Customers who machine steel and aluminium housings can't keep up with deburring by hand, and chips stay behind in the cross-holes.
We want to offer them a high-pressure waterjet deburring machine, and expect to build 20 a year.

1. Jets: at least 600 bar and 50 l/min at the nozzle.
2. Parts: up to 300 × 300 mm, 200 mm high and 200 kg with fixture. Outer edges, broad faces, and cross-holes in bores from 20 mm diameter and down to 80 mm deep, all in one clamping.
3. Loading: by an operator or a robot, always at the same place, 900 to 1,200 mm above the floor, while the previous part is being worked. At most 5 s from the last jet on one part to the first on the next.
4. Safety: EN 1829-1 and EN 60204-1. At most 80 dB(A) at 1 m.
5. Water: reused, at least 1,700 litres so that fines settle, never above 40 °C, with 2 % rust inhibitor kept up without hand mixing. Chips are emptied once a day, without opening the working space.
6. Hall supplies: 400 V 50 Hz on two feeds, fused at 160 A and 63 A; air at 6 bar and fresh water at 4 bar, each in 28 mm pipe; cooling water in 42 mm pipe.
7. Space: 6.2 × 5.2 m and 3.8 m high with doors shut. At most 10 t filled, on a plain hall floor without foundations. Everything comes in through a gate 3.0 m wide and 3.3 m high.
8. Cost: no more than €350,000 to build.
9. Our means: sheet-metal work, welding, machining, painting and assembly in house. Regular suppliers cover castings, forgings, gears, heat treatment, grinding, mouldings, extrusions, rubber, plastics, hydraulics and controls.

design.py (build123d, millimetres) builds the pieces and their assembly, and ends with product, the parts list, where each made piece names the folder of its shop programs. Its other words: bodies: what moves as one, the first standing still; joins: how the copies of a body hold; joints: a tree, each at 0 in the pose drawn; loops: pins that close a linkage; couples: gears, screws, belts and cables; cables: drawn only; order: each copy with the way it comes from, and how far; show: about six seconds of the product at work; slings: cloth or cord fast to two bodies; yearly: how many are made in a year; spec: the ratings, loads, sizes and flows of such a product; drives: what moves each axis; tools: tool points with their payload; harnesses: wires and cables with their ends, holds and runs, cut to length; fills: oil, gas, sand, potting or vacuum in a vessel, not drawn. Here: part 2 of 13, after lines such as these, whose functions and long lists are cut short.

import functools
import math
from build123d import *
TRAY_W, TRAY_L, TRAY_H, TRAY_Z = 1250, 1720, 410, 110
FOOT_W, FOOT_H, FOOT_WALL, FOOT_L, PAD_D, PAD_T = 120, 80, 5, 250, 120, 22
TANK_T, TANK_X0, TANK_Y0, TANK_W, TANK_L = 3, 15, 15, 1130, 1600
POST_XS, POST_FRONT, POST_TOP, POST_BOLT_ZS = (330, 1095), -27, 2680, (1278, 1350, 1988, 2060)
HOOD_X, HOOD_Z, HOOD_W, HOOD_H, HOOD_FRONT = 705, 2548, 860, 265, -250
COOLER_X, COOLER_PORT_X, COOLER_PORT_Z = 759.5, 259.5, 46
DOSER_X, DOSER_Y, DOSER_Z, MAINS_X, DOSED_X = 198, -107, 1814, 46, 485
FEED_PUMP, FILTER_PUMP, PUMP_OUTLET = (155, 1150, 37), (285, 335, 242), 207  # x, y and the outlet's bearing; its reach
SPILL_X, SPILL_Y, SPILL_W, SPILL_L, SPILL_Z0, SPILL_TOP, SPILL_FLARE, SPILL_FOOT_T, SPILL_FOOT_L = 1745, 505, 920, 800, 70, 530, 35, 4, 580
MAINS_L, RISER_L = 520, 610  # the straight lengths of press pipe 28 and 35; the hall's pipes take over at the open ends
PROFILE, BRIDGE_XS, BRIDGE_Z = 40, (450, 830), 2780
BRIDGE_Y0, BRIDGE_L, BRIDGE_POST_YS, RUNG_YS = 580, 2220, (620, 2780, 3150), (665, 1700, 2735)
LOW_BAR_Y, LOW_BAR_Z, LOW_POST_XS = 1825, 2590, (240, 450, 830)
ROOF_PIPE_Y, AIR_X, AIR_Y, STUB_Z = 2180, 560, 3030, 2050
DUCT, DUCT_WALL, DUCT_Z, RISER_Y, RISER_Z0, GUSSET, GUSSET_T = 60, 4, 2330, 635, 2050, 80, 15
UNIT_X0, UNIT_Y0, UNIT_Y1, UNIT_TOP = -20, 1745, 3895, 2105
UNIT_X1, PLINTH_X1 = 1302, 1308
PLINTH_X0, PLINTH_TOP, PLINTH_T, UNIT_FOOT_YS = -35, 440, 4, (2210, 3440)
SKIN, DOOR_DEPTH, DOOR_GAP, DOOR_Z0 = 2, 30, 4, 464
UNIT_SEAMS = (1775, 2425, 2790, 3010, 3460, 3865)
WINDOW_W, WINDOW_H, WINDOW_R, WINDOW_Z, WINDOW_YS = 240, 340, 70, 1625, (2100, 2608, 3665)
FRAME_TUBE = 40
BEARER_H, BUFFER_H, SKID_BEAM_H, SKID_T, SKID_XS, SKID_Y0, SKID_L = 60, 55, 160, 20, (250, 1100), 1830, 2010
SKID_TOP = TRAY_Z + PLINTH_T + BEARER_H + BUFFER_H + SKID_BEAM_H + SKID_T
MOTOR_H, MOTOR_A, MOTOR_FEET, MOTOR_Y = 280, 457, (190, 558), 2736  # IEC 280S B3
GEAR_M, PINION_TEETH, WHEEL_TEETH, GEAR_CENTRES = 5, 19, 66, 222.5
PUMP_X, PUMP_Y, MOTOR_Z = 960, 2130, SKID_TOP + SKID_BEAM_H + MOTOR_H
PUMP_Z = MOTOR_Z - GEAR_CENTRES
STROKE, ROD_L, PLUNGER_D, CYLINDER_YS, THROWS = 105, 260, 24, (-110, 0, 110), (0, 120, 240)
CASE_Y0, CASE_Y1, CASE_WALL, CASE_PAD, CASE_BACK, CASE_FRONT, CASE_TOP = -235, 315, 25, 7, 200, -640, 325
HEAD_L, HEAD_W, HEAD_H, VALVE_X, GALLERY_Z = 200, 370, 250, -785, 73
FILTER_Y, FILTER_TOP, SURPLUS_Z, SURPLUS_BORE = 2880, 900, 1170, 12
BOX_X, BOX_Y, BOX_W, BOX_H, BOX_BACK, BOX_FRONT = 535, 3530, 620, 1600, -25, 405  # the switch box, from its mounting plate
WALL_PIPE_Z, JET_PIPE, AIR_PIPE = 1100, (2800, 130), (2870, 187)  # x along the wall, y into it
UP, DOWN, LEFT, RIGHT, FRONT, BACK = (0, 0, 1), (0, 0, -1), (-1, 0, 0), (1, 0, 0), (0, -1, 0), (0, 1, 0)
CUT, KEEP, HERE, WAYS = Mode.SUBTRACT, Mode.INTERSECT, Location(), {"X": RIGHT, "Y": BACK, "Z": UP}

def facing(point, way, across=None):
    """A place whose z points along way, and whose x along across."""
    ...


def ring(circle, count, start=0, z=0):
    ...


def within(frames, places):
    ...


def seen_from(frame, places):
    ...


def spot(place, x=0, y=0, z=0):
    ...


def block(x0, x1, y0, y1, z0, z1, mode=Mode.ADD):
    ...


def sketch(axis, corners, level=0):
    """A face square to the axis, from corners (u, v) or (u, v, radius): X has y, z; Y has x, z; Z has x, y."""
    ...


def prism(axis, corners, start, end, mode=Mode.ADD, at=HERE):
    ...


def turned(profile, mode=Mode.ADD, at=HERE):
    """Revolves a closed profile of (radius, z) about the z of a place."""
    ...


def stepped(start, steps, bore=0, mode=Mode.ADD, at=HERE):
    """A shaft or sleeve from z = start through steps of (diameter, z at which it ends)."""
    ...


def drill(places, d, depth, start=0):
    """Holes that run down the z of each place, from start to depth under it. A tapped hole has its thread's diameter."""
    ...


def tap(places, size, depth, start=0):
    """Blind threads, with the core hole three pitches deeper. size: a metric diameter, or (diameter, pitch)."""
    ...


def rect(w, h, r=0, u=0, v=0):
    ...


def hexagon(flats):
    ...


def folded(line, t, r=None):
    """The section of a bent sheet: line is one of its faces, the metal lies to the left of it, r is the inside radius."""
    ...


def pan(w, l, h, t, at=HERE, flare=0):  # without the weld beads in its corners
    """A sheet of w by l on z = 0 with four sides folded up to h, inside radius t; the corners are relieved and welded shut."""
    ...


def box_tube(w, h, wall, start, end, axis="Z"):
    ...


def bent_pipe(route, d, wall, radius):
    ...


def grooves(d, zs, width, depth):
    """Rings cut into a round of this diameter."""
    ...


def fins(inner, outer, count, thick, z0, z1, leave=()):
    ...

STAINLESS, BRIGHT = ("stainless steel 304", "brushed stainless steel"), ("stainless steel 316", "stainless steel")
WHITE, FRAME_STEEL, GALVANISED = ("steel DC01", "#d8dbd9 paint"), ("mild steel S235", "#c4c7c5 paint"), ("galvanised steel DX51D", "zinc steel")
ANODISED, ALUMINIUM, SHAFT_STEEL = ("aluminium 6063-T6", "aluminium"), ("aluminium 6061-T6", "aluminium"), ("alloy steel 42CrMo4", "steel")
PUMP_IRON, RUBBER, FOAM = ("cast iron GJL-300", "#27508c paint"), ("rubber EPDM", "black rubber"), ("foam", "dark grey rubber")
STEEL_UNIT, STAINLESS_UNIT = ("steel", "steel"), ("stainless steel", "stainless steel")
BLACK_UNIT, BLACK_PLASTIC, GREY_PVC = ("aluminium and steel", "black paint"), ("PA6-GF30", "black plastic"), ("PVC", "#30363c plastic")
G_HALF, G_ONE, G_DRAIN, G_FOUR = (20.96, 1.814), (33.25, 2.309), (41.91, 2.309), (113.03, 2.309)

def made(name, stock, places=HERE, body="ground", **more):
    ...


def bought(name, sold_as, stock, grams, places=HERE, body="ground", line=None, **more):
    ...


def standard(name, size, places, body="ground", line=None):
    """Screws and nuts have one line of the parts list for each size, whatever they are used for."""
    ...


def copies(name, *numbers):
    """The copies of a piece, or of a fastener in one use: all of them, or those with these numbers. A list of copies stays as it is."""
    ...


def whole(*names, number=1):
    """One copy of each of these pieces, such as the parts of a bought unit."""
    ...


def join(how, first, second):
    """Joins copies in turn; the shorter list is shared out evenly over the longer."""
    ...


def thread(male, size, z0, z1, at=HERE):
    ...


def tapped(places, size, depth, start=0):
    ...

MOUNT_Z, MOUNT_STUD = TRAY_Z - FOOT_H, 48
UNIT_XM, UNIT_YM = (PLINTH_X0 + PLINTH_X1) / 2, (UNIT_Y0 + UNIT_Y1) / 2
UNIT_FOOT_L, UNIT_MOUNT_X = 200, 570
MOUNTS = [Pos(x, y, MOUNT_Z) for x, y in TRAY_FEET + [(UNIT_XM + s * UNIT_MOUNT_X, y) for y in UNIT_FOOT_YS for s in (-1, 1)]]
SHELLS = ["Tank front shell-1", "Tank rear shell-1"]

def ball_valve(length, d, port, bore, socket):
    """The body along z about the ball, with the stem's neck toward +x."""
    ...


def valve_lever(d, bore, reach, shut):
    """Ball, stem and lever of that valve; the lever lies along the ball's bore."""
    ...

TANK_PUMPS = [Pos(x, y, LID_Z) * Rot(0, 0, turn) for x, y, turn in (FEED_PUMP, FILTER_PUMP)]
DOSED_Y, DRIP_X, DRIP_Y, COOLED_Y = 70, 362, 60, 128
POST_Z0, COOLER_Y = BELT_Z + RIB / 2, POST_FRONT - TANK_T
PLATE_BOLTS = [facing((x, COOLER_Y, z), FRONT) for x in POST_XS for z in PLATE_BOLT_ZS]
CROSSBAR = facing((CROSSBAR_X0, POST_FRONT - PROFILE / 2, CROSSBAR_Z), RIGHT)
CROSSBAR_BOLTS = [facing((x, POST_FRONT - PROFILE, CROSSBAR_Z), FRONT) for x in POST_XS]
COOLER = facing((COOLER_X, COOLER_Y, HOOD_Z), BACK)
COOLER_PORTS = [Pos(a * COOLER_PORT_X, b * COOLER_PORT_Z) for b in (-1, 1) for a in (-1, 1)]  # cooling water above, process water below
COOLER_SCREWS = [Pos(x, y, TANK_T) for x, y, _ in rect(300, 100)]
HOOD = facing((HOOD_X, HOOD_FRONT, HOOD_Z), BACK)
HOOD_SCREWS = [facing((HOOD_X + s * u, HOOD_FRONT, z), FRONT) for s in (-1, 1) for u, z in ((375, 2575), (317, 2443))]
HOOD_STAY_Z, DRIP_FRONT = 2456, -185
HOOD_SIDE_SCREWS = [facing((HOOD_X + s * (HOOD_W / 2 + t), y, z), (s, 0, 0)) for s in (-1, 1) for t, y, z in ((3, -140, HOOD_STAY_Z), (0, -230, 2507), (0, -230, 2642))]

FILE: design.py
def make_cooler_plate():
    with BuildPart() as part:
        prism("Z", folded([(215, COOLER_Y + 50), (215, COOLER_Y), (1200, COOLER_Y), (1200, COOLER_Y + 50)], TANK_T), 2300, POST_TOP)
        drill(PLATE_BOLTS + within([COOLER], COOLER_SCREWS), 9, TANK_T)
        drill(within([COOLER], COOLER_PORTS), 62, 0, -TANK_T)
    return part.part


def make_cooler():
    with BuildPart() as part:
        prism("Z", rect(616, 191, 40), -124, 0)
        for port, d in zip(COOLER_PORTS, (42, 42, 35, 35)):
            stepped(0, [(56, 40)], at=port)
            drill([port], d, -15, -40)
        drill(COOLER_PORTS, 32, 100, -15)
        drill([facing((COOLER_PORT_X, s * COOLER_PORT_Z, -70), RIGHT) for s in (-1, 1)], 30, 2 * COOLER_PORT_X)
        drill(COOLER_SCREWS, 8, 22)
    return part.part


def make_cooler_hood():
    with BuildPart() as part:
        pan(HOOD_W, HOOD_H, COOLER_Y - HOOD_FRONT, SKIN)
        drill(seen_from(HOOD, HOOD_SCREWS), 6.6, SKIN)
        drill(seen_from(HOOD, HOOD_SIDE_SCREWS), 5, 6)
        drill(seen_from(HOOD, [facing((DRIP_X, DRIP_FRONT, HOOD_Z - HOOD_H / 2), DOWN)]), 8, SKIN)
    return part.part


def make_hood_spacer():
    with BuildPart() as part:
        stepped(HOOD_FRONT - COOLER_Y, [(12, -SKIN)])
        tap([HERE], 6, 20)
    return part.part


def make_hood_stay():
    with BuildPart() as part:
        block(-1.5, 1.5, HOOD_FRONT + 8, COOLER_Y, -13, 13)
        prism("X", rect(90, 5.5, 2.7, -170), -2, 2, CUT)
    return part.part


def make_drip_fitting():
    with BuildPart() as part:
        stepped(-62, [(16, -8), (24, 0)], 8)
        prism("Z", hexagon(19), -58, -38)
        drill([HERE], 8, 62)
        drill([HERE], 10, 62, 40)
    return part.part


made("Post strip", STAINLESS, [Pos(x, TANK_Y0, POST_Z0) for x in POST_XS])
made("Tank post", STAINLESS, [Pos(x, POST_FRONT + 15, POST_Z0) for x in POST_XS])
standard("Post screw", "ISO7380 M8x40", [facing((x, POST_FRONT, z), FRONT) for x in POST_XS for z in POST_BOLT_ZS])
made("Crossbar", ANODISED, CROSSBAR)
standard("Crossbar bolt", "ISO7380 M8x45", CROSSBAR_BOLTS)
made("Cooler plate", STAINLESS)
standard("Cooler plate bolt", "ISO7380 M8x40", PLATE_BOLTS)
bought("Cooler", "brazed plate heat exchanger 191 x 616, 50 plates, press ends 42 and 35", STAINLESS_UNIT, 27000, COOLER, threads=tapped(COOLER_SCREWS, 8, 22, TANK_T))
standard("Cooler screw", "ISO4017 M8x20", within([COOLER], COOLER_SCREWS))
made("Cooler hood", STAINLESS, HOOD)
made("Hood spacer", STAINLESS, HOOD_SCREWS)
made("Hood stay", BRIGHT, [Pos(HOOD_X + s * (HOOD_W / 2 + 1.5), 0, HOOD_STAY_Z) for s in (-1, 1)])
standard("Hood screw", "ISO7380 M6x12", HOOD_SCREWS)
standard("Hood side screw", "ISO4762 M5x16", HOOD_SIDE_SCREWS)
bought("Drip fitting", "weld-on compression fitting 10, stainless", STAINLESS_UNIT, 70, Pos(DRIP_X, DRIP_FRONT, HOOD_Z - HOOD_H / 2))
for first, second in (("Post strip", SHELLS[0]), ("Hood spacer", "Cooler plate"), ("Hood stay", "Cooler plate"), ("Drip fitting", "Cooler hood")):
    join("weld", first, second)

# ---- Fresh water: stop valve, sampling cock, fill valve and doser
DOSER, STOP_VALVE = Pos(DOSER_X, DOSER_Y, DOSER_Z), Pos(MAINS_X, DOSER_Y, 2392) * Rot(0, 0, 200)
COCK_Z, FILL_Z, FILL_ACTUATOR = 2190, 1990, facing((0, 0, -22), tuple(Vector(-1, 0, 0.9).normalized()), BACK)
DOSER_PORT, UNION_L = 88, 108
DOSER_OUTLET, BLEED_TAIL = facing((DOSER_PORT, 0, 0), RIGHT), facing((68, 35, 22), RIGHT)
DOSER_SCREWS = [facing((x, 68, z), FRONT) for x in (-84, 84) for z in (36, 92)]


def make_doser():
    """A water-driven proportional doser: motor housing, clamp ring, ribbed mixing chamber with its ports, and the setting sleeve under its scale."""
    with BuildPart() as part:
        turned([(0, -252), (6, -252), (7, -228), (12, -228), (12, -212), (20, -212), (20, -184), (38, -184), (38, -176), (30, -174), (30, -94), (38, -92), (38, -86), (25, -84), (25, -20),
                (64, -20, 10), (64, 106), (83, 108, 5), (83, 142, 5), (74, 148), (74, 256, 22), (32, 274), (32, 286, 4), (12, 288), (12, 296), (0, 296)])
        grooves(128, range(30, 100, 16), 3, 1.5)
        grooves(60, range(-162, -100, 14), 3, 1.2)
        grooves(166, [125], 3, 2)
        fins(40, 66, 12, 5, 250, 270)
        block(-15, 15, -25, -23, -80, -36, CUT)
        for z in range(-76, -39, 9):
            block(-6, 6, -23, -22.5, z - 0.5, z + 0.5, CUT)
        stepped(-DOSER_PORT, [(44, DOSER_PORT)], at=facing((0, 0, 0), RIGHT))
        stepped(-20, [(9, 0)], at=BLEED_TAIL)
        block(-96, 96, 68, 76, 22, 104)  # mounting plate
        block(-40, 40, 40, 68, 22, 104)
        drill(DOSER_SCREWS, 6.6, 8)
        drill([DOSER_OUTLET, facing((-DOSER_PORT, 0, 0), LEFT)], 28, 22)
        drill([DOSER_OUTLET], 22, 2 * DOSER_PORT)
        drill([BLEED_TAIL], 4, 30)
        drill([HERE], 8, 252)
    return part.part


def make_doser_union():
    with BuildPart() as part:
        stepped(-22, [(28, 0), (38, 46), (32, 68), (38, 78), (32, UNION_L - 8), (37, UNION_L)])
        for flats, z0, z1 in ((44, 14, 34), (38, 40, 54)):
            prism("Z", hexagon(flats), z0, z1)
        stepped(-22, [(22, UNION_L - 22), (28, UNION_L)], mode=CUT)
    return part.part


def make_doser_bracket():
    with BuildPart() as part:
        prism("Z", folded([(-100, TANK_Y0 - DOSER_Y), (-100, 76), (100, 76), (100, TANK_Y0 - DOSER_Y)], TANK_T), 20, 106)
        drill(DOSER_SCREWS, 6, 12)
    return part.part


def make_doser_elbow():
    with BuildPart() as part:
        bent_pipe([(DOSER_X - MAINS_X - 66, 0, 0), (0, 0, 0), (0, 0, FILL_Z - DOSER_Z - 73)], 28, 3, 24)
        bent_pipe([(58, 0, 0), (0, 0, 0), (0, 0, 76)], 40, 7, 24)
    return part.part


def make_fill_valve():
    """An angle-seat valve between two unions, with its air actuator on the slant."""
    with BuildPart() as part:
        stepped(-95, [(36, 100)])
        for z0, z1 in ((-92, -68), (-62, -48), (-42, -26), (40, 58), (74, 96)):
            prism("Z", hexagon(42), z0, z1)
        stepped(0, [(34, 48), (40, 72), (56, 112), (59, 118), (56, 146), (16, 162)], at=FILL_ACTUATOR)
        drill([Pos(0, 0, 100)], 22, 195)
        drill([Pos(0, 0, 100), facing((0, 0, -95), DOWN)], 28, 22)
    return part.part


def make_sampling_tee():
    with BuildPart() as part:
        stepped(-42, [(37, -32), (33, 32), (37, 42)])
        stepped(0, [(26, 30), (32, 52), (24, 84)], at=facing((0, 0, 0), RIGHT))
        stepped(-42, [(12, 0)], at=Pos(72))
        drill([Pos(0, 0, 42)], 25, 84)
        drill([Pos(0, 0, 42), facing((0, 0, -42), DOWN)], 28, 22)
    return part.part


def make_stop_valve():
    floor = NIPPLE_ZS[1] + NIPPLE_L - STOP_VALVE.position.Z
    with BuildPart() as part:
        ball_valve(120, 48, 28, 20, 22)
        stepped(floor - 22, [(37, floor - 14), (32, -60), (28, -38)], 20)  # union
        prism("Z", hexagon(44), -78, -62)
        stepped(floor - 22, [(28, floor), (20, -38)], mode=CUT)
    return part.part


def make_stop_valve_lever():
    with BuildPart() as part:
        valve_lever(48, 20, 48, True)
    return part.part


def straight_pipe(d, wall, length):
    with BuildPart() as part:
        stepped(0, [(d, length)], d - 2 * wall)
    return part.part


NIPPLE_ZS, MAINS_Z = (FILL_Z + 78, COCK_Z + 20), STOP_VALVE.position.Z + 38
NIPPLE_L = COCK_Z - 20 - NIPPLE_ZS[0]


def make_mains_nipple():
    return straight_pipe(28, 1.5, NIPPLE_L)


def make_mains_pipe():
    return straight_pipe(28, 1.5, MAINS_L)


BLEED = Pos(372, -50, 1690)
BLEED_SCREWS = [facing((POST_XS[0] + s * 8, POST_FRONT - 12, BLEED.position.Z), FRONT) for s in (-1, 1)]


def make_bleed_valve():
    with BuildPart() as part:
        stepped(-56, [(8, -44), (14, -22), (18, 22), (14, 44), (10, 62)])
        block(-62, 0, 3, POST_FRONT - BLEED.position.Y, -14, 14)
        drill([Pos(0, 0, 62)], 4, 118)
        drill(seen_from(BLEED, BLEED_SCREWS), 5.5, 12)
        drill(seen_from(BLEED, BLEED_SCREWS), 10, 0, -8)
    return part.part


bought("Doser", "water-driven proportional doser 0.3 to 5 %, 75 l/min, ends 28", ("PP", "black plastic"), 3200, DOSER)
bought("Doser union", "press union 28, plain end and socket, stainless", STAINLESS_UNIT, 380, DOSER * DOSER_OUTLET)
made("Doser bracket", STAINLESS, DOSER)
standard("Doser screw", "ISO7380 M6x12", within([DOSER], DOSER_SCREWS))
bought("Doser elbow", "press elbow 28, plain ends, stainless", STAINLESS_UNIT, 420, Pos(MAINS_X, DOSER_Y, DOSER_Z))
bought("Fill valve", "angle-seat valve DN25, air to open, with unions 28", ("brass", "#8c8455 paint"), 1900, Pos(MAINS_X, DOSER_Y, FILL_Z))
bought("Sampling tee", "press tee 28 with drain cock", STAINLESS_UNIT, 380, Pos(MAINS_X, DOSER_Y, COCK_Z) * Rot(0, 0, -25))
bought("Stop valve", "ball valve DN20 with union, press ends 28", STAINLESS_UNIT, 520, STOP_VALVE)
bought("Stop valve lever", "ball valve DN20 with union, press ends 28", ("stainless steel", "#d42a35 plastic"), 110, STOP_VALVE, "stop lever")
made("Mains nipple", BRIGHT, [Pos(MAINS_X, DOSER_Y, z) for z in NIPPLE_ZS])
made("Mains pipe", BRIGHT, Pos(MAINS_X, DOSER_Y, MAINS_Z))
bought("Bleed valve", "mini ball valve with hose tails 8 and mounting lug", STAINLESS_UNIT, 180, BLEED)
standard("Bleed valve screw", "ISO4762 M5x16", BLEED_SCREWS)
MAINS = ["Doser union", "Doser", "Doser elbow", "Fill valve", "Mains nipple-1", "Sampling tee", "Mains nipple-2", "Stop valve", "Mains pipe"]
for first, second in zip(MAINS, MAINS[1:]):
    join("crimp", first, second)  # press fittings; the doser itself comes out at two union nuts
join("weld", "Doser bracket", SHELLS[0])


# ---- Spill pan with the concentrate canister
SPILL, GRATING_H, MESH = Pos(SPILL_X, SPILL_Y), 30, 44
CANISTER, CANISTER_MOUTH = Pos(1450, 345, SPILL_TOP) * Rot(0, 0, 180), Pos(0, -110, 515)
DIP_TUBE, CANISTER_RETURN = within([CANISTER_MOUTH], ring(24, 2))


def make_spill_pan():
    with BuildPart() as part:
        pan(SPILL_W - 2 * SPILL_FLARE - 20, SPILL_L - 2 * SPILL_FLARE - 20, SPILL_TOP - GRATING_H - TANK_T - SPILL_Z0, TANK_T, flare=SPILL_FLARE)
    return part.part


def make_spill_rim():
    with BuildPart() as part:
        pan(SPILL_W, SPILL_L, GRATING_H + TANK_T, TANK_T)
        prism("Z", rect(SPILL_W - 70, SPILL_L - 70, 10), 0, TANK_T, CUT)
    return part.part


def make_spill_foot():
    with BuildPart() as part:
        prism("Y", folded([(-70, SPILL_Z0), (-70, 0), (70, 0), (70, SPILL_Z0)], SPILL_FOOT_T), -SPILL_FOOT_L / 2, SPILL_FOOT_L / 2)
    return part.part


def make_grating():
    rim, mesh = (sketch("Z", rect(w, l)).outer_wire() for w, l in ((SPILL_W - 14, SPILL_L - 14), (MESH - 3, MESH - 2)))
    meshes = [place * mesh for place in GridLocations((SPILL_W - 18) / 20, (SPILL_L - 18) / 17, 20, 17)]
    with BuildPart() as part:
        extrude(Face(rim, meshes), GRATING_H, UP, clean=False)
    return part.part


def make_canister():
    """Its cap carries a dip tube, a return port and a vent"""
    with BuildPart() as part:
        block(-150, 150, -190, 190, 0, 480)
        fillet(part.edges(), 45)
        prism("X", rect(190, 70, 20, 45, 478), -16, 16)  # handle
        prism("X", rect(130, 16, 7, 45, 489), -16, 16, CUT)
        stepped(-45, [(60, -23), (70, 0)], at=CANISTER_MOUTH)
        prism("Z", rect(290, 370, 45), 40, 440, CUT)
        drill([CANISTER_MOUTH], 48, 80, 5)
        stepped(-465, [(12, 0)], at=DIP_TUBE)
        drill([DIP_TUBE], 8, 465)
        drill([CANISTER_RETURN, CANISTER_MOUTH * Pos(0, 16)], 4, 5)
    return part.part


made("Spill pan", GALVANISED, SPILL * Pos(0, 0, SPILL_Z0))
made("Spill rim", GALVANISED, SPILL * Pos(0, 0, SPILL_TOP - GRATING_H - TANK_T))
made("Spill foot", GALVANISED, [SPILL * Pos(x) for x in (-200, 200)])
bought("Grating", "pressed steel grating 906 x 786 x 30, mesh 44, galvanised", ("steel", "zinc steel"), 15000, SPILL * Pos(0, 0, SPILL_TOP - GRATING_H))
bought("Canister", "canister 45 l with dip-tube cap, for the rust inhibitor", ("HDPE", "#d9dcd8 plastic"), 2300, CANISTER)
join("weld", "Spill foot", "Spill pan")
join("weld", "Spill rim", "Spill pan")
join("rests", "Grating", "Spill rim")
join("rests", "Canister", "Grating")


# ======== High-pressure unit: plinth, frame and sound enclosure
PLINTH_FLOOR, ROOF_Z = TRAY_Z + PLINTH_T, UNIT_TOP - TANK_T
UNIT_POST_XS = (UNIT_X0 + DOOR_DEPTH + FRAME_TUBE / 2, UNIT_X1 - SKIN - FRAME_TUBE / 2)
UNIT_POST_YS = (UNIT_Y0 + SKIN + FRAME_TUBE / 2, UNIT_SEAMS[3] - FRAME_TUBE, UNIT_Y1 - SKIN - FRAME_TUBE / 2)
UNIT_SCREW_ZS, ROOF_SCREW_YS = (700, 1800), (1900, 2820, 3740)
FAR_WALL_SCREWS = [facing((x, UNIT_Y1, z), BACK) for x in UNIT_POST_XS for z in UNIT_SCREW_ZS]
REAR_WALL_SCREWS = [facing((UNIT_X1, y, z + 30), RIGHT) for y in UNIT_POST_YS for z in UNIT_SCREW_ZS]
UNIT_ROOF_SCREWS = [Pos(x, y, UNIT_TOP) for x in UNIT_POST_XS for y in ROOF_SCREW_YS]
PUMP = Pos(PUMP_X, PUMP_Y, PUMP_Z)
BLOCK_Y, BLOCK_TOP_Z = HEAD_W / 2 + 40, 150
JET_Y = PUMP_Y + BLOCK_Y
UNIT_BULKHEADS = [facing((UNIT_X1 - SKIN, y, WALL_PIPE_Z), LEFT) for y in (JET_Y, JET_Y + 70)]
UNIT_STOP = facing((85, UNIT_Y1, WALL_PIPE_Z), BACK)  # round the corner from the last door
CONTROL_Y = 2880
CONTROLS = [facing((UNIT_X0 - SKIN, CONTROL_Y, z), LEFT, FRONT) for z in (1800, 1693, 1586)]
BOX = facing((BOX_X, BOX_Y, SKID_TOP + BOX_H / 2), LEFT, FRONT)  # on the mounting plate, y up, z toward the doors
SUPPLY_GLAND, FIELD_GROMMET = (BOX * facing((x, BOX_H / 2, z), BACK) for x, z in ((130, 70), (230, 135)))
AIR_UNIT, ROOF_GLAND = Pos(293, 1900, ROOF_Z), Pos(*spot(SUPPLY_GLAND)[:2], UNIT_TOP)
AIR_UNIT_SCREWS, FILL_PILOT = [Pos(0, y, TANK_T) for y in (50, 140)], Pos(0, 185, 18)
CELL_AIR_X = 62
CELL_AIR_INLET, CELL_AIR_OUTLET = (facing((CELL_AIR_X + 40, y, -28), RIGHT) for y in (0, 50))
WALL_FAN, FAN_CUT = facing((900, UNIT_Y0, 1700), FRONT), 292
INTERLOCKS = [facing((UNIT_X0 + DOOR_DEPTH, y, ROOF_Z - FRAME_TUBE / 2), RIGHT) for y in (2340, 2510, 3120, 3545)]  # one for each door
DOOR_BOLTS = [facing((UNIT_X0 + SKIN, UNIT_SEAMS[k] + 90, DOOR_Z0), RIGHT) for k in (1, 4)]  # on the door's inner face, y up
BOLT_AXIS, BOLT_THROW, SENSOR_THREAD, GLAND_M40, GLAND_M63, LINING_T = facing((0, 0, 16), BACK), 16, (18, 1), (40, 1.5), (63, 1.5), 20
LINING_W, LINING_Z = 660, 1260
CABLE_RAIL_X, CABLE_RAIL_Z, CABLE_RAIL_YS = 200, ROOF_Z - 70, (3070, 2830, 2630, 2450, 2260, 1900)


def make_plinth():
    with BuildPart() as part:
        pan(PLINTH_X1 - PLINTH_X0, UNIT_Y1 - UNIT_Y0 + 2 * (PLINTH_X1 - UNIT_X1), PLINTH_TOP - TRAY_Z, PLINTH_T)
    return part.part


def make_plinth_sill():
    x = PLINTH_X0 + PLINTH_T
    with BuildPart() as part:
        prism("Y", folded([(UNIT_X0 + DOOR_DEPTH, DOOR_Z0 - 4), (x + 16, DOOR_Z0 - 4), (x, DOOR_Z0 - 20), (x, 400)], SKIN, 3), UNIT_Y0 + 3, UNIT_Y1 - 3)
        drill(within(DOOR_BOLTS, [BOLT_AXIS]), 9, 8)
    return part.part


def make_unit_foot():
    """The mount's stud screws into it, and its lower nut locks the height."""
    with BuildPart() as part:
        prism("Z", rect(FOOT_W, FOOT_H), -UNIT_FOOT_L / 2, UNIT_FOOT_L / 2)
        tap([facing((0, -FOOT_H / 2, 0), FRONT)], 20, MOUNT_STUD + 8)
    return part.part


def make_unit_bearer():
    with BuildPart() as part:
        box_tube(FOOT_W, BEARER_H, 8, PLINTH_X0 + 50, PLINTH_X1 - 50, "X")  # from foot to foot
        drill([Pos(x, 0, BEARER_H / 2) for x in SKID_XS], 16, 8)
    return part.part


def make_unit_post():
    with BuildPart() as part:
        box_tube(FRAME_TUBE, FRAME_TUBE, 3, 0, ROOF_Z - FRAME_TUBE - PLINTH_FLOOR)
        drill([facing((0, 20, z - PLINTH_FLOOR), BACK) for z in UNIT_SCREW_ZS], 6, FRAME_TUBE)
        drill([facing((20, 0, z + 30 - PLINTH_FLOOR), RIGHT) for z in UNIT_SCREW_ZS], 6, 3)
    return part.part


def make_unit_top_rail():
    with BuildPart() as part:
        box_tube(FRAME_TUBE, FRAME_TUBE, 3, UNIT_Y0 + SKIN - UNIT_YM, UNIT_Y1 - SKIN - UNIT_YM, "Y")
        drill([Pos(0, y - UNIT_YM, 20) for y in ROOF_SCREW_YS], 6, 3)
        drill([facing((20, place.position.Y - UNIT_YM, 0), RIGHT) for place in INTERLOCKS], SENSOR_THREAD[0], FRAME_TUBE)
    return part.part


def make_unit_cross_rail():
    with BuildPart() as part:
        box_tube(FRAME_TUBE, FRAME_TUBE, 3, FRAME_TUBE / 2, UNIT_POST_XS[1] - UNIT_POST_XS[0] - FRAME_TUBE / 2, "X")
    return part.part


def end_wall(y, seam, inward):
    """An end wall that returns round the corner to carry a door's hinges."""
    prism("Z", folded([(UNIT_X0, seam - inward * DOOR_GAP / 2), (UNIT_X0, y), (UNIT_X1, y)][::inward], SKIN), PLINTH_TOP - 20, UNIT_TOP)
    block(UNIT_X0, UNIT_X0 + DOOR_DEPTH, UNIT_Y0, UNIT_Y1, 0, DOOR_Z0 - 2, CUT)


def make_unit_near_wall():
    with BuildPart() as part:
        end_wall(UNIT_Y0, UNIT_SEAMS[0], 1)
        prism("Z", rect(FAN_CUT, FAN_CUT), -SKIN, 0, CUT, WALL_FAN)
    return part.part


def vent_slots(place, columns, rows):
    with BuildSketch(Plane(place)) as slots:
        with GridLocations(130, 16, columns, rows):
            SlotOverall(110, 8)
    extrude(slots.sketch, SKIN, both=True, mode=CUT)


def make_unit_far_wall():
    with BuildPart() as part:
        end_wall(UNIT_Y1, UNIT_SEAMS[-1], -1)
        drill(FAR_WALL_SCREWS, 6.6, SKIN)
        drill([UNIT_STOP], 22.5, SKIN)  # 22 hole
        drill([MAIN_SWITCH * SIDE_DRIVE], 84, 0, -SIDE_REACH - SKIN)  # the main switch moves with the skid
        vent_slots(facing((PUMP_X + 30, UNIT_Y1, MOTOR_Z), BACK), 4, 40)  # cooling air comes in behind the motor
    return part.part


def make_unit_rear_wall():
    with BuildPart() as part:
        block(UNIT_X1 - SKIN, UNIT_X1, UNIT_Y0 + 3, UNIT_Y1 - 3, PLINTH_TOP - 20, UNIT_TOP)
        drill(REAR_WALL_SCREWS, 6.6, SKIN)
        drill(UNIT_BULKHEADS, 36.5, SKIN)
    return part.part


ROOF_POSTS = [Pos(x, y, UNIT_TOP) for y in BRIDGE_POST_YS[1:] for x in BRIDGE_XS]
LOW_POSTS = [Pos(x, LOW_BAR_Y, UNIT_TOP) for x in LOW_POST_XS]
FEED_X, BYPASS_X = spot(TANK_PUMPS[0], PUMP_OUTLET)[0], COOLER_X - COOLER_PORT_X
ROOF_PIPES = [(FEED_X, ROOF_PIPE_Y), (BYPASS_X, ROOF_PIPE_Y), (AIR_X, AIR_Y)]

def make_unit_roof():
    with BuildPart() as part:
        block(UNIT_X0 + DOOR_DEPTH + 1, UNIT_X1 - 3, UNIT_Y0 + 3, UNIT_Y1 - 3, ROOF_Z, UNIT_TOP)
        drill(UNIT_ROOF_SCREWS, 7.5, TANK_T)
        drill(ROOF_POSTS + LOW_POSTS, 9, TANK_T)
        drill([Pos(x, y, UNIT_TOP) for x, y in ROOF_PIPES[:2]], 36, TANK_T)
        drill([Pos(AIR_X, AIR_Y, UNIT_TOP)], 29, TANK_T)
        drill(within([AIR_UNIT], AIR_UNIT_SCREWS), 6.6, TANK_T)
        for place, d in ((AIR_UNIT, 28), (AIR_UNIT * FILL_PILOT, 16), (ROOF_GLAND, GLAND_M63[0])):
            drill([Pos(*spot(place)[:2], UNIT_TOP)], d, TANK_T)
        prism("Z", rect(DUCT + 4, DUCT + 4, 8, *spot(FIELD_GROMMET)[:2]), ROOF_Z, UNIT_TOP, CUT)
    return part.part


def make_cable_rail():
    with BuildPart() as part:
        block(CABLE_RAIL_X - 1.5, CABLE_RAIL_X + 1.5, UNIT_POST_YS[0] + FRAME_TUBE / 2, CABLE_RAIL_YS[0] + 30, CABLE_RAIL_Z, ROOF_Z - 5)
        for slot in (*(rect(24, 8, 4, y, CABLE_RAIL_Z + 12) for y in CABLE_RAIL_YS), rect(FRAME_TUBE + 2, 2 * FRAME_TUBE, 3, UNIT_POST_YS[1], ROOF_Z)):
            prism("X", slot, 0, UNIT_X1, CUT)
    return part.part


def make_unit_mullion():
    place = facing((UNIT_X0, sum(UNIT_SEAMS[2:4]) / 2, (DOOR_Z0 - 4 + UNIT_TOP) / 2), RIGHT)
    with BuildPart() as part:
        pan(UNIT_SEAMS[3] - UNIT_SEAMS[2] - DOOR_GAP, UNIT_TOP - DOOR_Z0 + 4, DOOR_DEPTH, SKIN, place)
        drill(CONTROLS, 22.5, 2 * SKIN)
    return part.part


def make_control_strip():
    with BuildPart() as part:
        prism("X", rect(130, 750, 4, CONTROL_Y, WINDOW_Z), UNIT_X0 - SKIN, UNIT_X0)
        drill(CONTROLS, 22.5, SKIN)  # 22 hole
    return part.part


def make_wall_lining():  # acoustic foam
    with BuildPart() as part:
        prism("Z", rect(LINING_W, 1560, 5), 0, LINING_T)
        prism("Z", rect(300, 80, 30, -LINING_W / 2, WALL_PIPE_Z - LINING_Z), 0, LINING_T, CUT)  # clears the bulkhead fittings
    return part.part


def make_pilot_lamp():
    with BuildPart() as part:
        stepped(-45, [(22, 0), (30, 8), (24, 15)])
    return part.part


def make_start_button():
    with BuildPart() as part:
        stepped(-45, [(22, 0), (30, 10), (22, 13)])
    return part.part


def make_key_switch():
    with BuildPart() as part:
        stepped(-45, [(22, 0), (30, 10), (20, 16)])
        prism("X", rect(22, 24, 6, 0, 26), -1.5, 1.5)
    return part.part


def make_panel_nut():
    return lock_nut(22, 28, 7)


made("Plinth", WHITE, Pos(UNIT_XM, UNIT_YM, TRAY_Z))
made("Plinth sill", WHITE)
made("Unit foot", FRAME_STEEL, within(MOUNTS[4:], [facing((0, 0, FOOT_H / 2), RIGHT)]))
made("Unit bearer", FRAME_STEEL, [Pos(0, y, PLINTH_FLOOR + BEARER_H / 2) for y in UNIT_FOOT_YS])
made("Unit post", FRAME_STEEL, [Pos(x, y, PLINTH_FLOOR) for x in UNIT_POST_XS for y in UNIT_POST_YS])
made("Unit top rail", FRAME_STEEL, [Pos(x, UNIT_YM, ROOF_Z - FRAME_TUBE / 2) for x in UNIT_POST_XS])
made("Unit cross rail", FRAME_STEEL, [Pos(UNIT_POST_XS[0], y, ROOF_Z - FRAME_TUBE / 2) for y in UNIT_POST_YS])
for name in ("Unit near wall", "Unit far wall", "Unit rear wall", "Unit roof", "Cable rail", "Unit mullion"):
    made(name, WHITE)
standard("Unit wall screw", "ISO7380 M6x12", FAR_WALL_SCREWS + REAR_WALL_SCREWS)
made("Wall lining", FOAM, [facing((390, UNIT_Y0 + SKIN, LINING_Z), BACK)] + [facing((UNIT_X1 - SKIN, y, LINING_Z), LEFT, FRONT) for y in (2135, 3420)])
join("glue", "Wall lining", whole("Unit near wall", "Unit rear wall", "Unit rear wall"))  # the switch box stands before the far wall
standard("Unit roof screw", "ISO7380 M6x12", UNIT_ROOF_SCREWS)
made("Control strip", STAINLESS)
PANEL_THREAD = [thread(True, (22, 1.5), 0, -45)]
bought("Pilot lamp", "pilot lamp 22, LED 24 V, with 5 m lead", ("PC", "white plastic"), 30, CONTROLS[0], threads=PANEL_THREAD)
bought("Start button", "push button 22, 1 NO, with 5 m lead", STAINLESS_UNIT, 50, CONTROLS[1], threads=PANEL_THREAD)
bought("Key switch", "key switch 22, 1 NO, with 5 m lead", BLACK_PLASTIC, 70, CONTROLS[2], threads=PANEL_THREAD)
for first, second in (("Plinth sill", "Plinth"), ("Unit foot", "Plinth"), ("Unit bearer", "Plinth"), ("Unit post", "Plinth"), ("Unit post", "Unit top rail"),
                      ("Unit cross rail", "Unit top rail-1"), ("Unit cross rail", "Unit top rail-2"), ("Unit mullion", ["Unit top rail-1", "Plinth sill-1"]),
                      ("Unit near wall", copies("Unit post", 1, 4)), ("Cable rail", copies("Unit cross rail", 1, 2))):
    join("weld", first, second)

# ---- Skid, motor and coupling
BUFFER_Z, BUFFER_STUD = PLINTH_FLOOR + BEARER_H, 41
BUFFERS = [Pos(x, y, BUFFER_Z) for x in SKID_XS for y in UNIT_FOOT_YS]
MOTOR = facing((PUMP_X, MOTOR_Y, MOTOR_Z), FRONT)
MOTOR_BOLTS = [Pos(PUMP_X + s * MOTOR_A / 2, MOTOR_Y + back, MOTOR_Z - MOTOR_H + 35) for back in MOTOR_FEET for s in (-1, 1)]
CASE_FOOT = SKID_TOP - PUMP_Z
CASE_FOOT_T, STOOL_WALL = 30, 16
PUMP_BOLTS = [Pos(x, y, CASE_FOOT + CASE_FOOT_T) for x, ys in ((150, (-262, 342)), (-580, (-215, 215))) for y in ys]
COUPLING_GUARD_Y, COUPLING_GUARD_L = 2500, 225
COUPLING_GUARD_SCREWS = [Pos(x, y, SKID_TOP + SKIN) for x, y, _ in rect(260, 160, 0, PUMP_X, COUPLING_GUARD_Y + COUPLING_GUARD_L / 2)[::2]]
TWIN_FILTER = Pos(PUMP_X + VALVE_X, FILTER_Y, SKID_TOP)
FILTER_BOLTS, SURPLUS_PORT = [Pos(x, y, 12) for x, y, _ in rect(170, 110)[::2]], facing((70, 0, SURPLUS_Z - SKID_TOP), RIGHT)
BOX_SCREWS = [BOX * facing((x, TANK_T - BOX_H / 2, z), BACK) for x, z, _ in rect(500, 300, 0, 0, 210)]
MOTOR_ENTRY = facing((0, 340, -418), DOWN)
FILTER_OUTLET, FILTER_SWITCH = facing((0, -90, PUMP_Z - GALLERY_Z - SKID_TOP), FRONT), facing((110, 0, 360), RIGHT)
OIL_UNIT, OIL_UNIT_SCREWS, OIL_AXIS_Z = Pos(490, 2640, SKID_TOP), [Pos(s * 88, 190 + s * 45, 8) for s in (-1, 1)], 135
OIL_INLET, OIL_OUTLET, OIL_SWITCH, OIL_TERMINALS = facing((0, 0, OIL_AXIS_Z), FRONT), facing((80, 40, OIL_AXIS_Z), RIGHT), Pos(-66, 40, 215), Pos(0, 170, 245)
OIL_BRANCHES = [Pos(62, y, OIL_AXIS_Z + 45) for y in (16, 40, 64)]  # an orifice of 1.8 in each meters 2.7 l/min, and keeps the pressure up for the crank


def make_skid_buffer():
    with BuildPart() as part:
        stepped(-BUFFER_STUD, [(16, 0), (100, BUFFER_H), (16, BUFFER_H + BUFFER_STUD)])
    return part.part


def make_skid_beam():
    with BuildPart() as part:
        box_tube(120, SKID_BEAM_H, 8, 0, SKID_L, "Y")
        drill([Pos(0, y - SKID_Y0) for y in UNIT_FOOT_YS], 18, SKID_BEAM_H)
        drill([facing((60, y - SKID_Y0, -20), RIGHT) for y in UNIT_FOOT_YS], 80, 120)  # spanner holes
    return part.part


def make_skid_plate():
    with BuildPart() as part:
        prism("Z", rect(1190, SKID_L, 20, 655, SKID_Y0 + SKID_L / 2), SKID_TOP - SKID_T, SKID_TOP)
        for window in (rect(300, 250, 40, 500, 3070), rect(360, 340, 40, 840, 3560)):
            prism("Z", window, 0, SKID_TOP, CUT)
        drill([Pos(x, y, SKID_TOP) for x in (595, 1205) for y in (SKID_Y0 + 50, SKID_Y0 + SKID_L - 50)], 40, SKID_T)  # for shackles
        drill(BOX_SCREWS, 8, 30)
        drill(within([PUMP], PUMP_BOLTS), 20, CASE_FOOT_T + SKID_T)
        drill(COUPLING_GUARD_SCREWS + within([OIL_UNIT], OIL_UNIT_SCREWS), 8, 30)
        drill(within([TWIN_FILTER], FILTER_BOLTS), 12, 40)
    return part.part


def make_motor_stool():
    with BuildPart() as part:
        box_tube(120, SKID_BEAM_H, STOOL_WALL, -270, 270, "X")
        drill([Pos(s * MOTOR_A / 2, 0, SKID_BEAM_H / 2) for s in (-1, 1)], 20, STOOL_WALL)
    return part.part


def make_main_motor():
    """Along z from the shaft's shoulder, with y up."""
    with BuildPart() as part:
        turned([(0, -845), (268, -845, 50), (268, -660), (240, -660), (240, -60, 20), (110, -30), (110, -14), (0, -14)])
        fins(240, 273, 36, 7, -660, -110, range(21, 34))
        for s in (-1, 1):
            block(s * 150, s * 270, -MOTOR_H, 35 - MOTOR_H, -610, -140)
            block(s * 150, s * 180, -MOTOR_H, -150, -610, -140)
        prism("Y", rect(250, 250, 25, 0, -250), 200, 410)
        stepped(-45, [(72, -32), (64, 0)], at=MOTOR_ENTRY)  # cable gland
        drill(seen_from(MOTOR, MOTOR_BOLTS), 24, 35)
        stepped(-121, [(110.2, -59), (85.2, 0)], mode=CUT)
    return part.part


def make_main_motor_shaft():
    with BuildPart() as part:
        stepped(-120.9, [(110, -59.1), (85, 0), (75.02, 140)])  # m6
        block(-10, 10, 30, 42, 8, 133)  # keyed shaft 75
    return part.part


def make_pump_coupling():  # both keyed hubs and the spider as one piece
    with BuildPart() as part:
        stepped(0, [(135, 60), (160, 150), (135, 210)])
        stepped(0, [(75, 125), (55, 210)], mode=CUT)
        block(-10, 10, 0, 42.4, 0, 90, CUT)
        block(-8, 8, 0, 31.8, 120, 210, CUT)
    return part.part


def make_coupling_guard():
    width, eaves = 110, MOTOR_Z + 55
    half = [(150, SKID_TOP), (width, SKID_TOP), (width, eaves)]
    line = [(-u, z) for u, z in half] + [(0, eaves + width * math.tan(math.radians(30)))] + half[::-1]
    with BuildPart() as part:
        prism("Y", folded([(PUMP_X + u, z) for u, z in line], SKIN), COUPLING_GUARD_Y, COUPLING_GUARD_Y + COUPLING_GUARD_L)
        drill(COUPLING_GUARD_SCREWS, 9, SKIN)
    return part.part


def make_twin_filter():
    """Two cartridge housings with clamped lids on a change-over column: inlet on top, outlet toward the pump, a side port and a pressure switch.
    Its cartridges are 508 long, and have 830 of room over the lids."""
    with BuildPart() as part:
        prism("Z", rect(210, 150, 12), 0, 12)
        stepped(0, [(90, FILTER_TOP - 50), (46, FILTER_TOP)])
        for y in (-200, 200):
            turned([(0, 190), (110, 190, 60), (110, 770), (124, 770), (124, 800), (110, 800), (110, 860, 50), (0, 860)], at=Pos(0, y))
        for z in (290, 690):
            stepped(-120, [(70, 120)], at=facing((0, 0, z), BACK))
        stepped(-90, [(46, 0)], at=FILTER_OUTLET)
        stepped(-70, [(24, 0)], at=SURPLUS_PORT)
        stepped(-110, [(27, -13), (12, 0)], at=FILTER_SWITCH)
        drill([SURPLUS_PORT], SURPLUS_BORE, 70)
        drill([FILTER_OUTLET], 30, 90)
        drill([Pos(0, 0, FILTER_TOP)], 32, FILTER_TOP - 120)
        drill(FILTER_BOLTS, 13.5, 12)
    return part.part


def make_oil_unit():
    """Gear pump with spin-on filter, switch and distributor, motor on its foot, and the fan that blows through the cooler's matrix."""
    shaft = facing((0, 0, OIL_AXIS_Z), BACK)
    with BuildPart() as part:
        prism("Z", rect(204, 130, 10, 0, 190), 0, 8)
        block(-40, 40, 135, 245, 8, 90)
        prism("Z", rect(90, 90, 12), 0, 80, at=shaft)
        stepped(80, [(100, 100), (124, 290), (230, 350)], at=shaft)
        prism("Z", rect(260, 250, 8), 350, 400, at=shaft)
        turned([(0, 175), (38, 175), (38, 300, 10), (0, 300)], at=Pos(0, 40))
        block(-80, -40, 26, 54, 120, 150)
        stepped(-65, [(27, -13), (12, 0)], at=OIL_SWITCH)
        prism("Z", rect(84, 84, 8), -65, 0, at=OIL_TERMINALS)
        block(45, 80, 4, 76, OIL_AXIS_Z - 20, OIL_AXIS_Z + 45)
        drill(OIL_BRANCHES, 6, 20)
        drill([OIL_INLET], 13, 20)
        drill([OIL_OUTLET], 8, 20)
        drill(OIL_UNIT_SCREWS, 9, 8)
    return part.part


MOTOR_NAME = "three-phase motor IEC 280S B3 with thermistors, 400 V 75 kW, 1485 rpm"
bought("Skid buffer", "rubber buffer mount 100 x 55 M16, two studs 41 mm", ("steel and rubber", "black rubber"), 1000, BUFFERS,
       threads=[thread(True, 16, 0, -BUFFER_STUD), thread(True, 16, BUFFER_H, BUFFER_H + BUFFER_STUD)])
standard("Buffer nut", "ISO4032 M16", within(BUFFERS, [Pos(0, 0, BUFFER_H + 8)]))
made("Skid beam", FRAME_STEEL, [Pos(x, SKID_Y0, SKID_TOP - SKID_T - SKID_BEAM_H / 2) for x in SKID_XS])
made("Skid plate", FRAME_STEEL)
made("Motor stool", FRAME_STEEL, [Pos(PUMP_X, MOTOR_Y + back, SKID_TOP + SKID_BEAM_H / 2) for back in MOTOR_FEET])
bought("Main motor", MOTOR_NAME, ("cast iron", "grey paint"), 540000, MOTOR)
bought("Main motor shaft", MOTOR_NAME, ("steel C45", "steel"), 10000, MOTOR, "pinion")
standard("Motor bolt", "ISO4017 M20x50", MOTOR_BOLTS)  # the motor is lined up with the pump on foil shims, which are not drawn
bought("Pump coupling", "jaw coupling 75, 160 x 210, bores 75 and 55, 1920 N m", STEEL_UNIT, 19000, MOTOR * Pos(0, 0, 55), "pinion")
made("Coupling guard", ("steel DC01", "#e3c545 paint"))
standard("Coupling guard screw", "ISO7380 M8x16", COUPLING_GUARD_SCREWS)
bought("Twin filter", "duplex cartridge filter 10 micron, 160 l/min, 10 bar, hose unions, with outlet pressure switch 24 V", STAINLESS_UNIT, 54000, TWIN_FILTER)
standard("Filter bolt", "ISO4762 M12x25", within([TWIN_FILTER], FILTER_BOLTS))
bought("Oil unit", "oil pump, filter and air cooler unit 10 l/min 4 bar, with four-way metering distributor, pressure and temperature switch, motor 400 V 0.37 kW", BLACK_UNIT, 17000, OIL_UNIT)
standard("Oil unit screw", "ISO4017 M8x20", within([OIL_UNIT], OIL_UNIT_SCREWS))
join("weld", "Skid beam", "Skid plate")
join("weld", "Motor stool", "Skid plate")
join("press", "Pump coupling", "Main motor shaft")

# ---- Triplex plunger pump, about the crank's axis at the middle cylinder, with the head toward -x
CRANK_PINS = [(STROKE / 2 * math.cos(math.radians(a)), STROKE / 2 * math.sin(math.radians(a))) for a in THROWS]
CROSSHEADS = [facing((x - math.sqrt(ROD_L**2 - z**2), y, 0), LEFT) for (x, z), y in zip(CRANK_PINS, CYLINDER_YS)]
RODS = [Pos(x, y, z) * Rot(0, -math.degrees(math.asin(z / ROD_L)), 0) for (x, z), y in zip(CRANK_PINS, CYLINDER_YS)]
CYLINDERS = [facing((CASE_FRONT, y, 0), LEFT) for y in CYLINDER_YS]
ALONG_Y = facing((0, 0, 0), BACK, UP)  # z along the shafts, x up
MAIN_SEATS, PINION_SEATS = ([facing((0, CASE_Y0, z), FRONT), facing((0, CASE_Y1, z), BACK)] for z in (0, GEAR_CENTRES))
CARRIER_RIM = 12
MAIN_SEAT_SCREWS, PINION_SEAT_SCREWS = ring(195, 4, 45, CARRIER_RIM), ring(158, 4, 45, CARRIER_RIM)
MAIN_CARRIER, PINION_CARRIER = (220, 170, 140, 33), (180, 135, 110, 28)  # flange, spigot, the bearing's outside and width
CARRIER_MOUTHS, SEAT_LEAD = [(seat, carrier[1]) for seats, carrier in ((MAIN_SEATS, MAIN_CARRIER), (PINION_SEATS, PINION_CARRIER)) for seat in seats], 4
SEAT_PLAY, END_FLOAT = 0.02, 0.3  # the outer rings slide in their seats: each shaft can grow by 0.6, and needs 0.2 at 40 K over the case
CASE_YM, CARRIER_REACH, WHEEL_Y, WHEEL_W = (CASE_Y0 + CASE_Y1) / 2, 65, 170, 70
CASE_RIM, CASE_MOUTH = (rect(CASE_Y1 - CASE_Y0 - 2 * inset, 541 - 2 * inset, r, CASE_YM, 61.5) for inset, r in ((0, 12), (CASE_WALL, 8)))
GASKET_T, CASE_COVER_T = 1.6, 10
CASE_COVER_SCREWS = [facing((CASE_BACK + GASKET_T + CASE_COVER_T, CASE_YM + y, 61.5 + z), RIGHT) for y, z, _ in rect(525, 300) + rect(300, 516)]
CASE_EYE, FILLER, LEAK_HOLE, HEAD_EYE = Pos(-320, 55, 100), Pos(60, -100, CASE_TOP + 8), Pos(-495, 55, -90), Pos(CASE_FRONT - 70, 55, HEAD_H / 2)
OIL_PORTS = [facing((-215, y, z), LEFT) for y, z in ((226, -142), (270, -172))]  # sight glass at the level of 8 l, outlet to the oil unit
LANTERN_TOP = 110
LANTERN_SCREWS = [Pos(-610, s * 110, LANTERN_TOP + SKIN) for s in (-1, 1)]
MESH_PORT = Pos(-55, WHEEL_Y + WHEEL_W / 2, CASE_TOP + 8)  # oil falls from here into the gears' mesh
CARRIER_PORT = Pos(0, 0, 16)
CASE_BOSSES = [(CASE_EYE, 50), (FILLER, 50), *((port, 40) for port in (*OIL_PORTS, MESH_PORT))]
GUIDE_BORE, CYLINDER_BORE = [(90, -250), (38, -240), (52, -200), (60, 0)], [(76, 10), (40, 40), (26, CASE_FRONT - VALVE_X + 14)]  # diameter, where it ends
VALVE_D, VALVE_L, VALVE_THROAT, SUCTION_D, DELIVERY_D, GALLERY_L = 36, 40, 20, 25, 14, 295
PLUG_L, VALVE_BORE, VALVE_SEAL_Z, PLUG_PORT = HEAD_H / 2 - VALVE_THROAT - VALVE_L, 16, 6, 13
CRANK_SHOULDERS, WEB_END = (CASE_Y0 + CARRIER_REACH, CASE_Y1 - CARRIER_REACH), 165
WHEEL_KEY_Z, WHEEL_KEY_R, PINION_KEY_X, PINION_KEY_Y, PINION_KEY_R = 36, 0.5, 21.5, 385, 0.3
WHEEL_KEYWAY, PINION_KEYWAY = rect(25, 63, 12.5, 0, WHEEL_Y + WHEEL_W / 2), rect(16, 70, 8, 0, PINION_KEY_Y)
HEAD_BOLTS = [facing((CASE_FRONT - HEAD_L, y, z), LEFT) for y in (-162, -55, 55, 162) for z in (-40, 40)]
VALVE_BORES = [facing((VALVE_X, y, s * HEAD_H / 2), (0, 0, s)) for s in (1, -1) for y in CYLINDER_YS]
SUCTION_PORT = facing((VALVE_X, HEAD_W / 2, -GALLERY_Z), BACK)
BLOCK_BOLTS = [facing((x, BLOCK_Y + 10, z), BACK) for x, z, _ in rect(60, 26, 0, VALVE_X, 78)]
BLOCK_PORTS = [Pos(VALVE_X + x, BLOCK_Y, BLOCK_TOP_Z) * Rot(0, 0, 90) for x in (-80, 0, 80)]  # dump, relief, supply
SENSOR_PORT, GAUGE_PORT = (facing((VALVE_X + s * 110, BLOCK_Y, 112), (s, 0, 0)) for s in (1, -1))
BLOCK_INLET = facing((VALVE_X, BLOCK_Y - 40, GALLERY_Z), FRONT)
ROD_BOLTS, OIL_HOLE = [facing((30, 0, s * 59), RIGHT) for s in (-1, 1)], 6
ROD_BOLT_FIT, SHELL_CRUSH, BOX_NIP = 11, 0.04, 0.03
# Oil at 4 bar enters the crank's rear end, and passes from pin to pin by slanted drillings and the shells' grooves; each rod leads it on to its small end and crosshead
FEED_D, FEED_DEPTH, FEED_NODE_Y, CRANK_END = 16, 25, 175, facing((0, CRANK_SHOULDERS[1] + MAIN_CARRIER[3], 0), BACK)
OIL_POCKET = (10, 8)  # a spot face at each slanted drilling: the drill starts square, and the oil spreads
FEED_BORES = [(FEED_D, FEED_DEPTH), (10, CRANK_END.position.Y - FEED_NODE_Y + 8)]
SEAL_GROOVE, PLUG_SEAL_Z, BOX_SEAL_Z, PACKING_Z, PACKING_L, BOX_END = 5.6, -35.5, 28, -62, 52, -87  # the gland nut has 10 of take-up
GALLERY_RINGS = [[(u, s * (GALLERY_Z + z)) for u, z in ((17, 9.5), (r, 9.5), (r, -9.5), (19.5, -9.5), (17, -12))]  # round the plugs, with a lead-in for the valves' seals:
                 for s, r in ((-1, 29), (1, 20))]  # each gallery keeps its area, and no O-ring is pushed over its mouth
PLUG_THREAD, GLAND_THREAD, PORT_THREAD = (42, 2), (42, 1.5), (24, 1.5)
VALVE_SEAT, GAUGE_SEAT = (PORT_THREAD, 19, DELIVERY_D), (G_HALF, 15, 12)  # thread, its depth, bore
LEAD_IN, SEAL_MOUTHS = 1.5, [(within(VALVE_BORES, [Pos(0, 0, -28)]), VALVE_D),
                             (within(CYLINDERS, [facing((0, 0, CYLINDER_BORE[0][1]), DOWN)]), CYLINDER_BORE[1][0])]  # where O-rings enter


def crankcase_casting(stock=0):
    """Crank room, crosshead guides and lantern in one, with this much stock on what is machined."""
    with BuildPart() as room:
        prism("Y", [(-185, -184, 20), (CASE_BACK + 30, -184, 10), (CASE_BACK + 30, 307, 10), (-90, 307, 45), (-185, 136, 45)], CASE_Y0 + CASE_WALL, CASE_Y1 - CASE_WALL)
        fillet(room.faces().filter_by(Axis.Y).edges(), 8)
    with BuildPart() as window:
        prism("Z", rect(170, 320, 15, LEAK_HOLE.position.X), LEAK_HOLE.position.Z, HEAD_H)
        fillet(window.faces().sort_by(Axis.Z)[0].edges(), 8)
    with BuildPart() as part:
        prism("Y", [(-205, -200, 30), (CASE_BACK - 2, -200, 12), (CASE_BACK - 2, CASE_TOP, 12), (-100, CASE_TOP, 60), (-205, 140, 60)], CASE_Y0 + CASE_PAD, CASE_Y1 - CASE_PAD)
        fillet(part.faces().filter_by(Axis.Y).edges(), 8)
        prism("X", CASE_RIM, CASE_BACK - 32, CASE_BACK + stock)
        prism("X", rect(350, 130, 30), -410, -190)  # crosshead guides
        prism("X", rect(HEAD_W + 10, 2 * LANTERN_TOP, 20), CASE_FRONT - stock, -390)  # lantern
        block(-592, -568, -160, 160, CASE_FOOT + 10, -100)
        for first, second in zip(PUMP_BOLTS[::2], PUMP_BOLTS[1::2]):
            x, y, _ = (first.position + second.position) / 2
            prism("Z", rect(60, second.position.Y - first.position.Y + 52, 20, x, y), CASE_FOOT - stock, CASE_FOOT + CASE_FOOT_T + 2)
        for boss, d in CASE_BOSSES:
            stepped(-40, [(d, stock)], at=boss)
        for seats, (flange, spigot, *_) in ((MAIN_SEATS, MAIN_CARRIER), (PINION_SEATS, PINION_CARRIER)):
            for seat in seats:
                stepped(-2 * CASE_PAD, [(flange + 4, stock)], at=seat)
            drill(seats, spigot - 2 * stock, CASE_WALL, -stock)
        add([room.part, window.part], mode=CUT)
        drill(CYLINDERS, GUIDE_BORE[0][0] - 2 * stock, 460, stock - GUIDE_BORE[0][1])
    return part.part


def make_crankcase():
    with BuildPart() as part:
        add(crankcase_casting())
        for cylinder in CYLINDERS:
            stepped(GUIDE_BORE[0][1], GUIDE_BORE[1:], mode=CUT, at=cylinder)
        tap(within(MAIN_SEATS, MAIN_SEAT_SCREWS) + within(PINION_SEATS, PINION_SEAT_SCREWS), 8, CARRIER_RIM + 15)  # blind, so that no oil passes the O-rings
        tap(CASE_COVER_SCREWS, 8, 29.5)
        tap(HEAD_BOLTS, 20, HEAD_L + 36)
        tap([CASE_EYE], 16, 31)  # for an eye bolt
        tap(LANTERN_SCREWS, 8, 18)
        drill(PUMP_BOLTS, 22, CASE_FOOT_T)
        drill(PUMP_BOLTS, 40, 0, -2)
        for seat, spigot in CARRIER_MOUTHS:
            turned([(0, 0), (0, -SEAT_LEAD), (spigot / 2, -SEAT_LEAD), (spigot / 2 + SEAT_LEAD * math.tan(math.radians(20)), 0)], CUT, seat)  # for the carriers' O-rings, ISO 3601-2
        drill([FILLER], G_ONE[0], 30)  # G1 port
        drill([*OIL_PORTS, MESH_PORT], G_HALF[0], 50)  # G1/2 port
        drill([LEAK_HOLE], 12, 20)
    return part.part


def make_crankcase_gasket():
    with BuildPart() as part:
        prism("X", CASE_RIM, CASE_BACK, CASE_BACK + 2)  # squeezed to GASKET_T
        prism("X", CASE_MOUTH, CASE_BACK, CASE_BACK + 2, CUT)
        drill(CASE_COVER_SCREWS, 9, 20)
    return part.part


def make_crankcase_cover():
    with BuildPart() as part:
        prism("X", CASE_RIM, CASE_BACK + GASKET_T, CASE_BACK + GASKET_T + CASE_COVER_T)
        drill(CASE_COVER_SCREWS, 9, CASE_COVER_T)
    return part.part


def make_oil_breather():
    with BuildPart() as part:
        turned([(5, -16), (G_ONE[0] / 2, -16), (G_ONE[0] / 2, 0), (14, 0), (14, 22), (28, 22), (28, 52, 8), (0, 52), (0, 30), (5, 30)])
        prism("Z", hexagon(41), 0, 10)
        drill([Pos(0, 0, 30)], 10, 46)
        drill([facing((14, 0, 17), RIGHT)], 5, 28)
    return part.part


def make_sight_glass():
    with BuildPart() as part:
        prism("Z", hexagon(27), 0, 8)
        turned([(0, -10), (G_HALF[0] / 2, -10), (G_HALF[0] / 2, 0), (9, 0), (9, 12, 3), (0, 12)])
    return part.part


def make_lantern_cover():
    with BuildPart() as part:
        prism("Z", rect(236, 340, 10, -513), LANTERN_TOP, LANTERN_TOP + SKIN)
        drill(LANTERN_SCREWS, 9, SKIN)
    return part.part
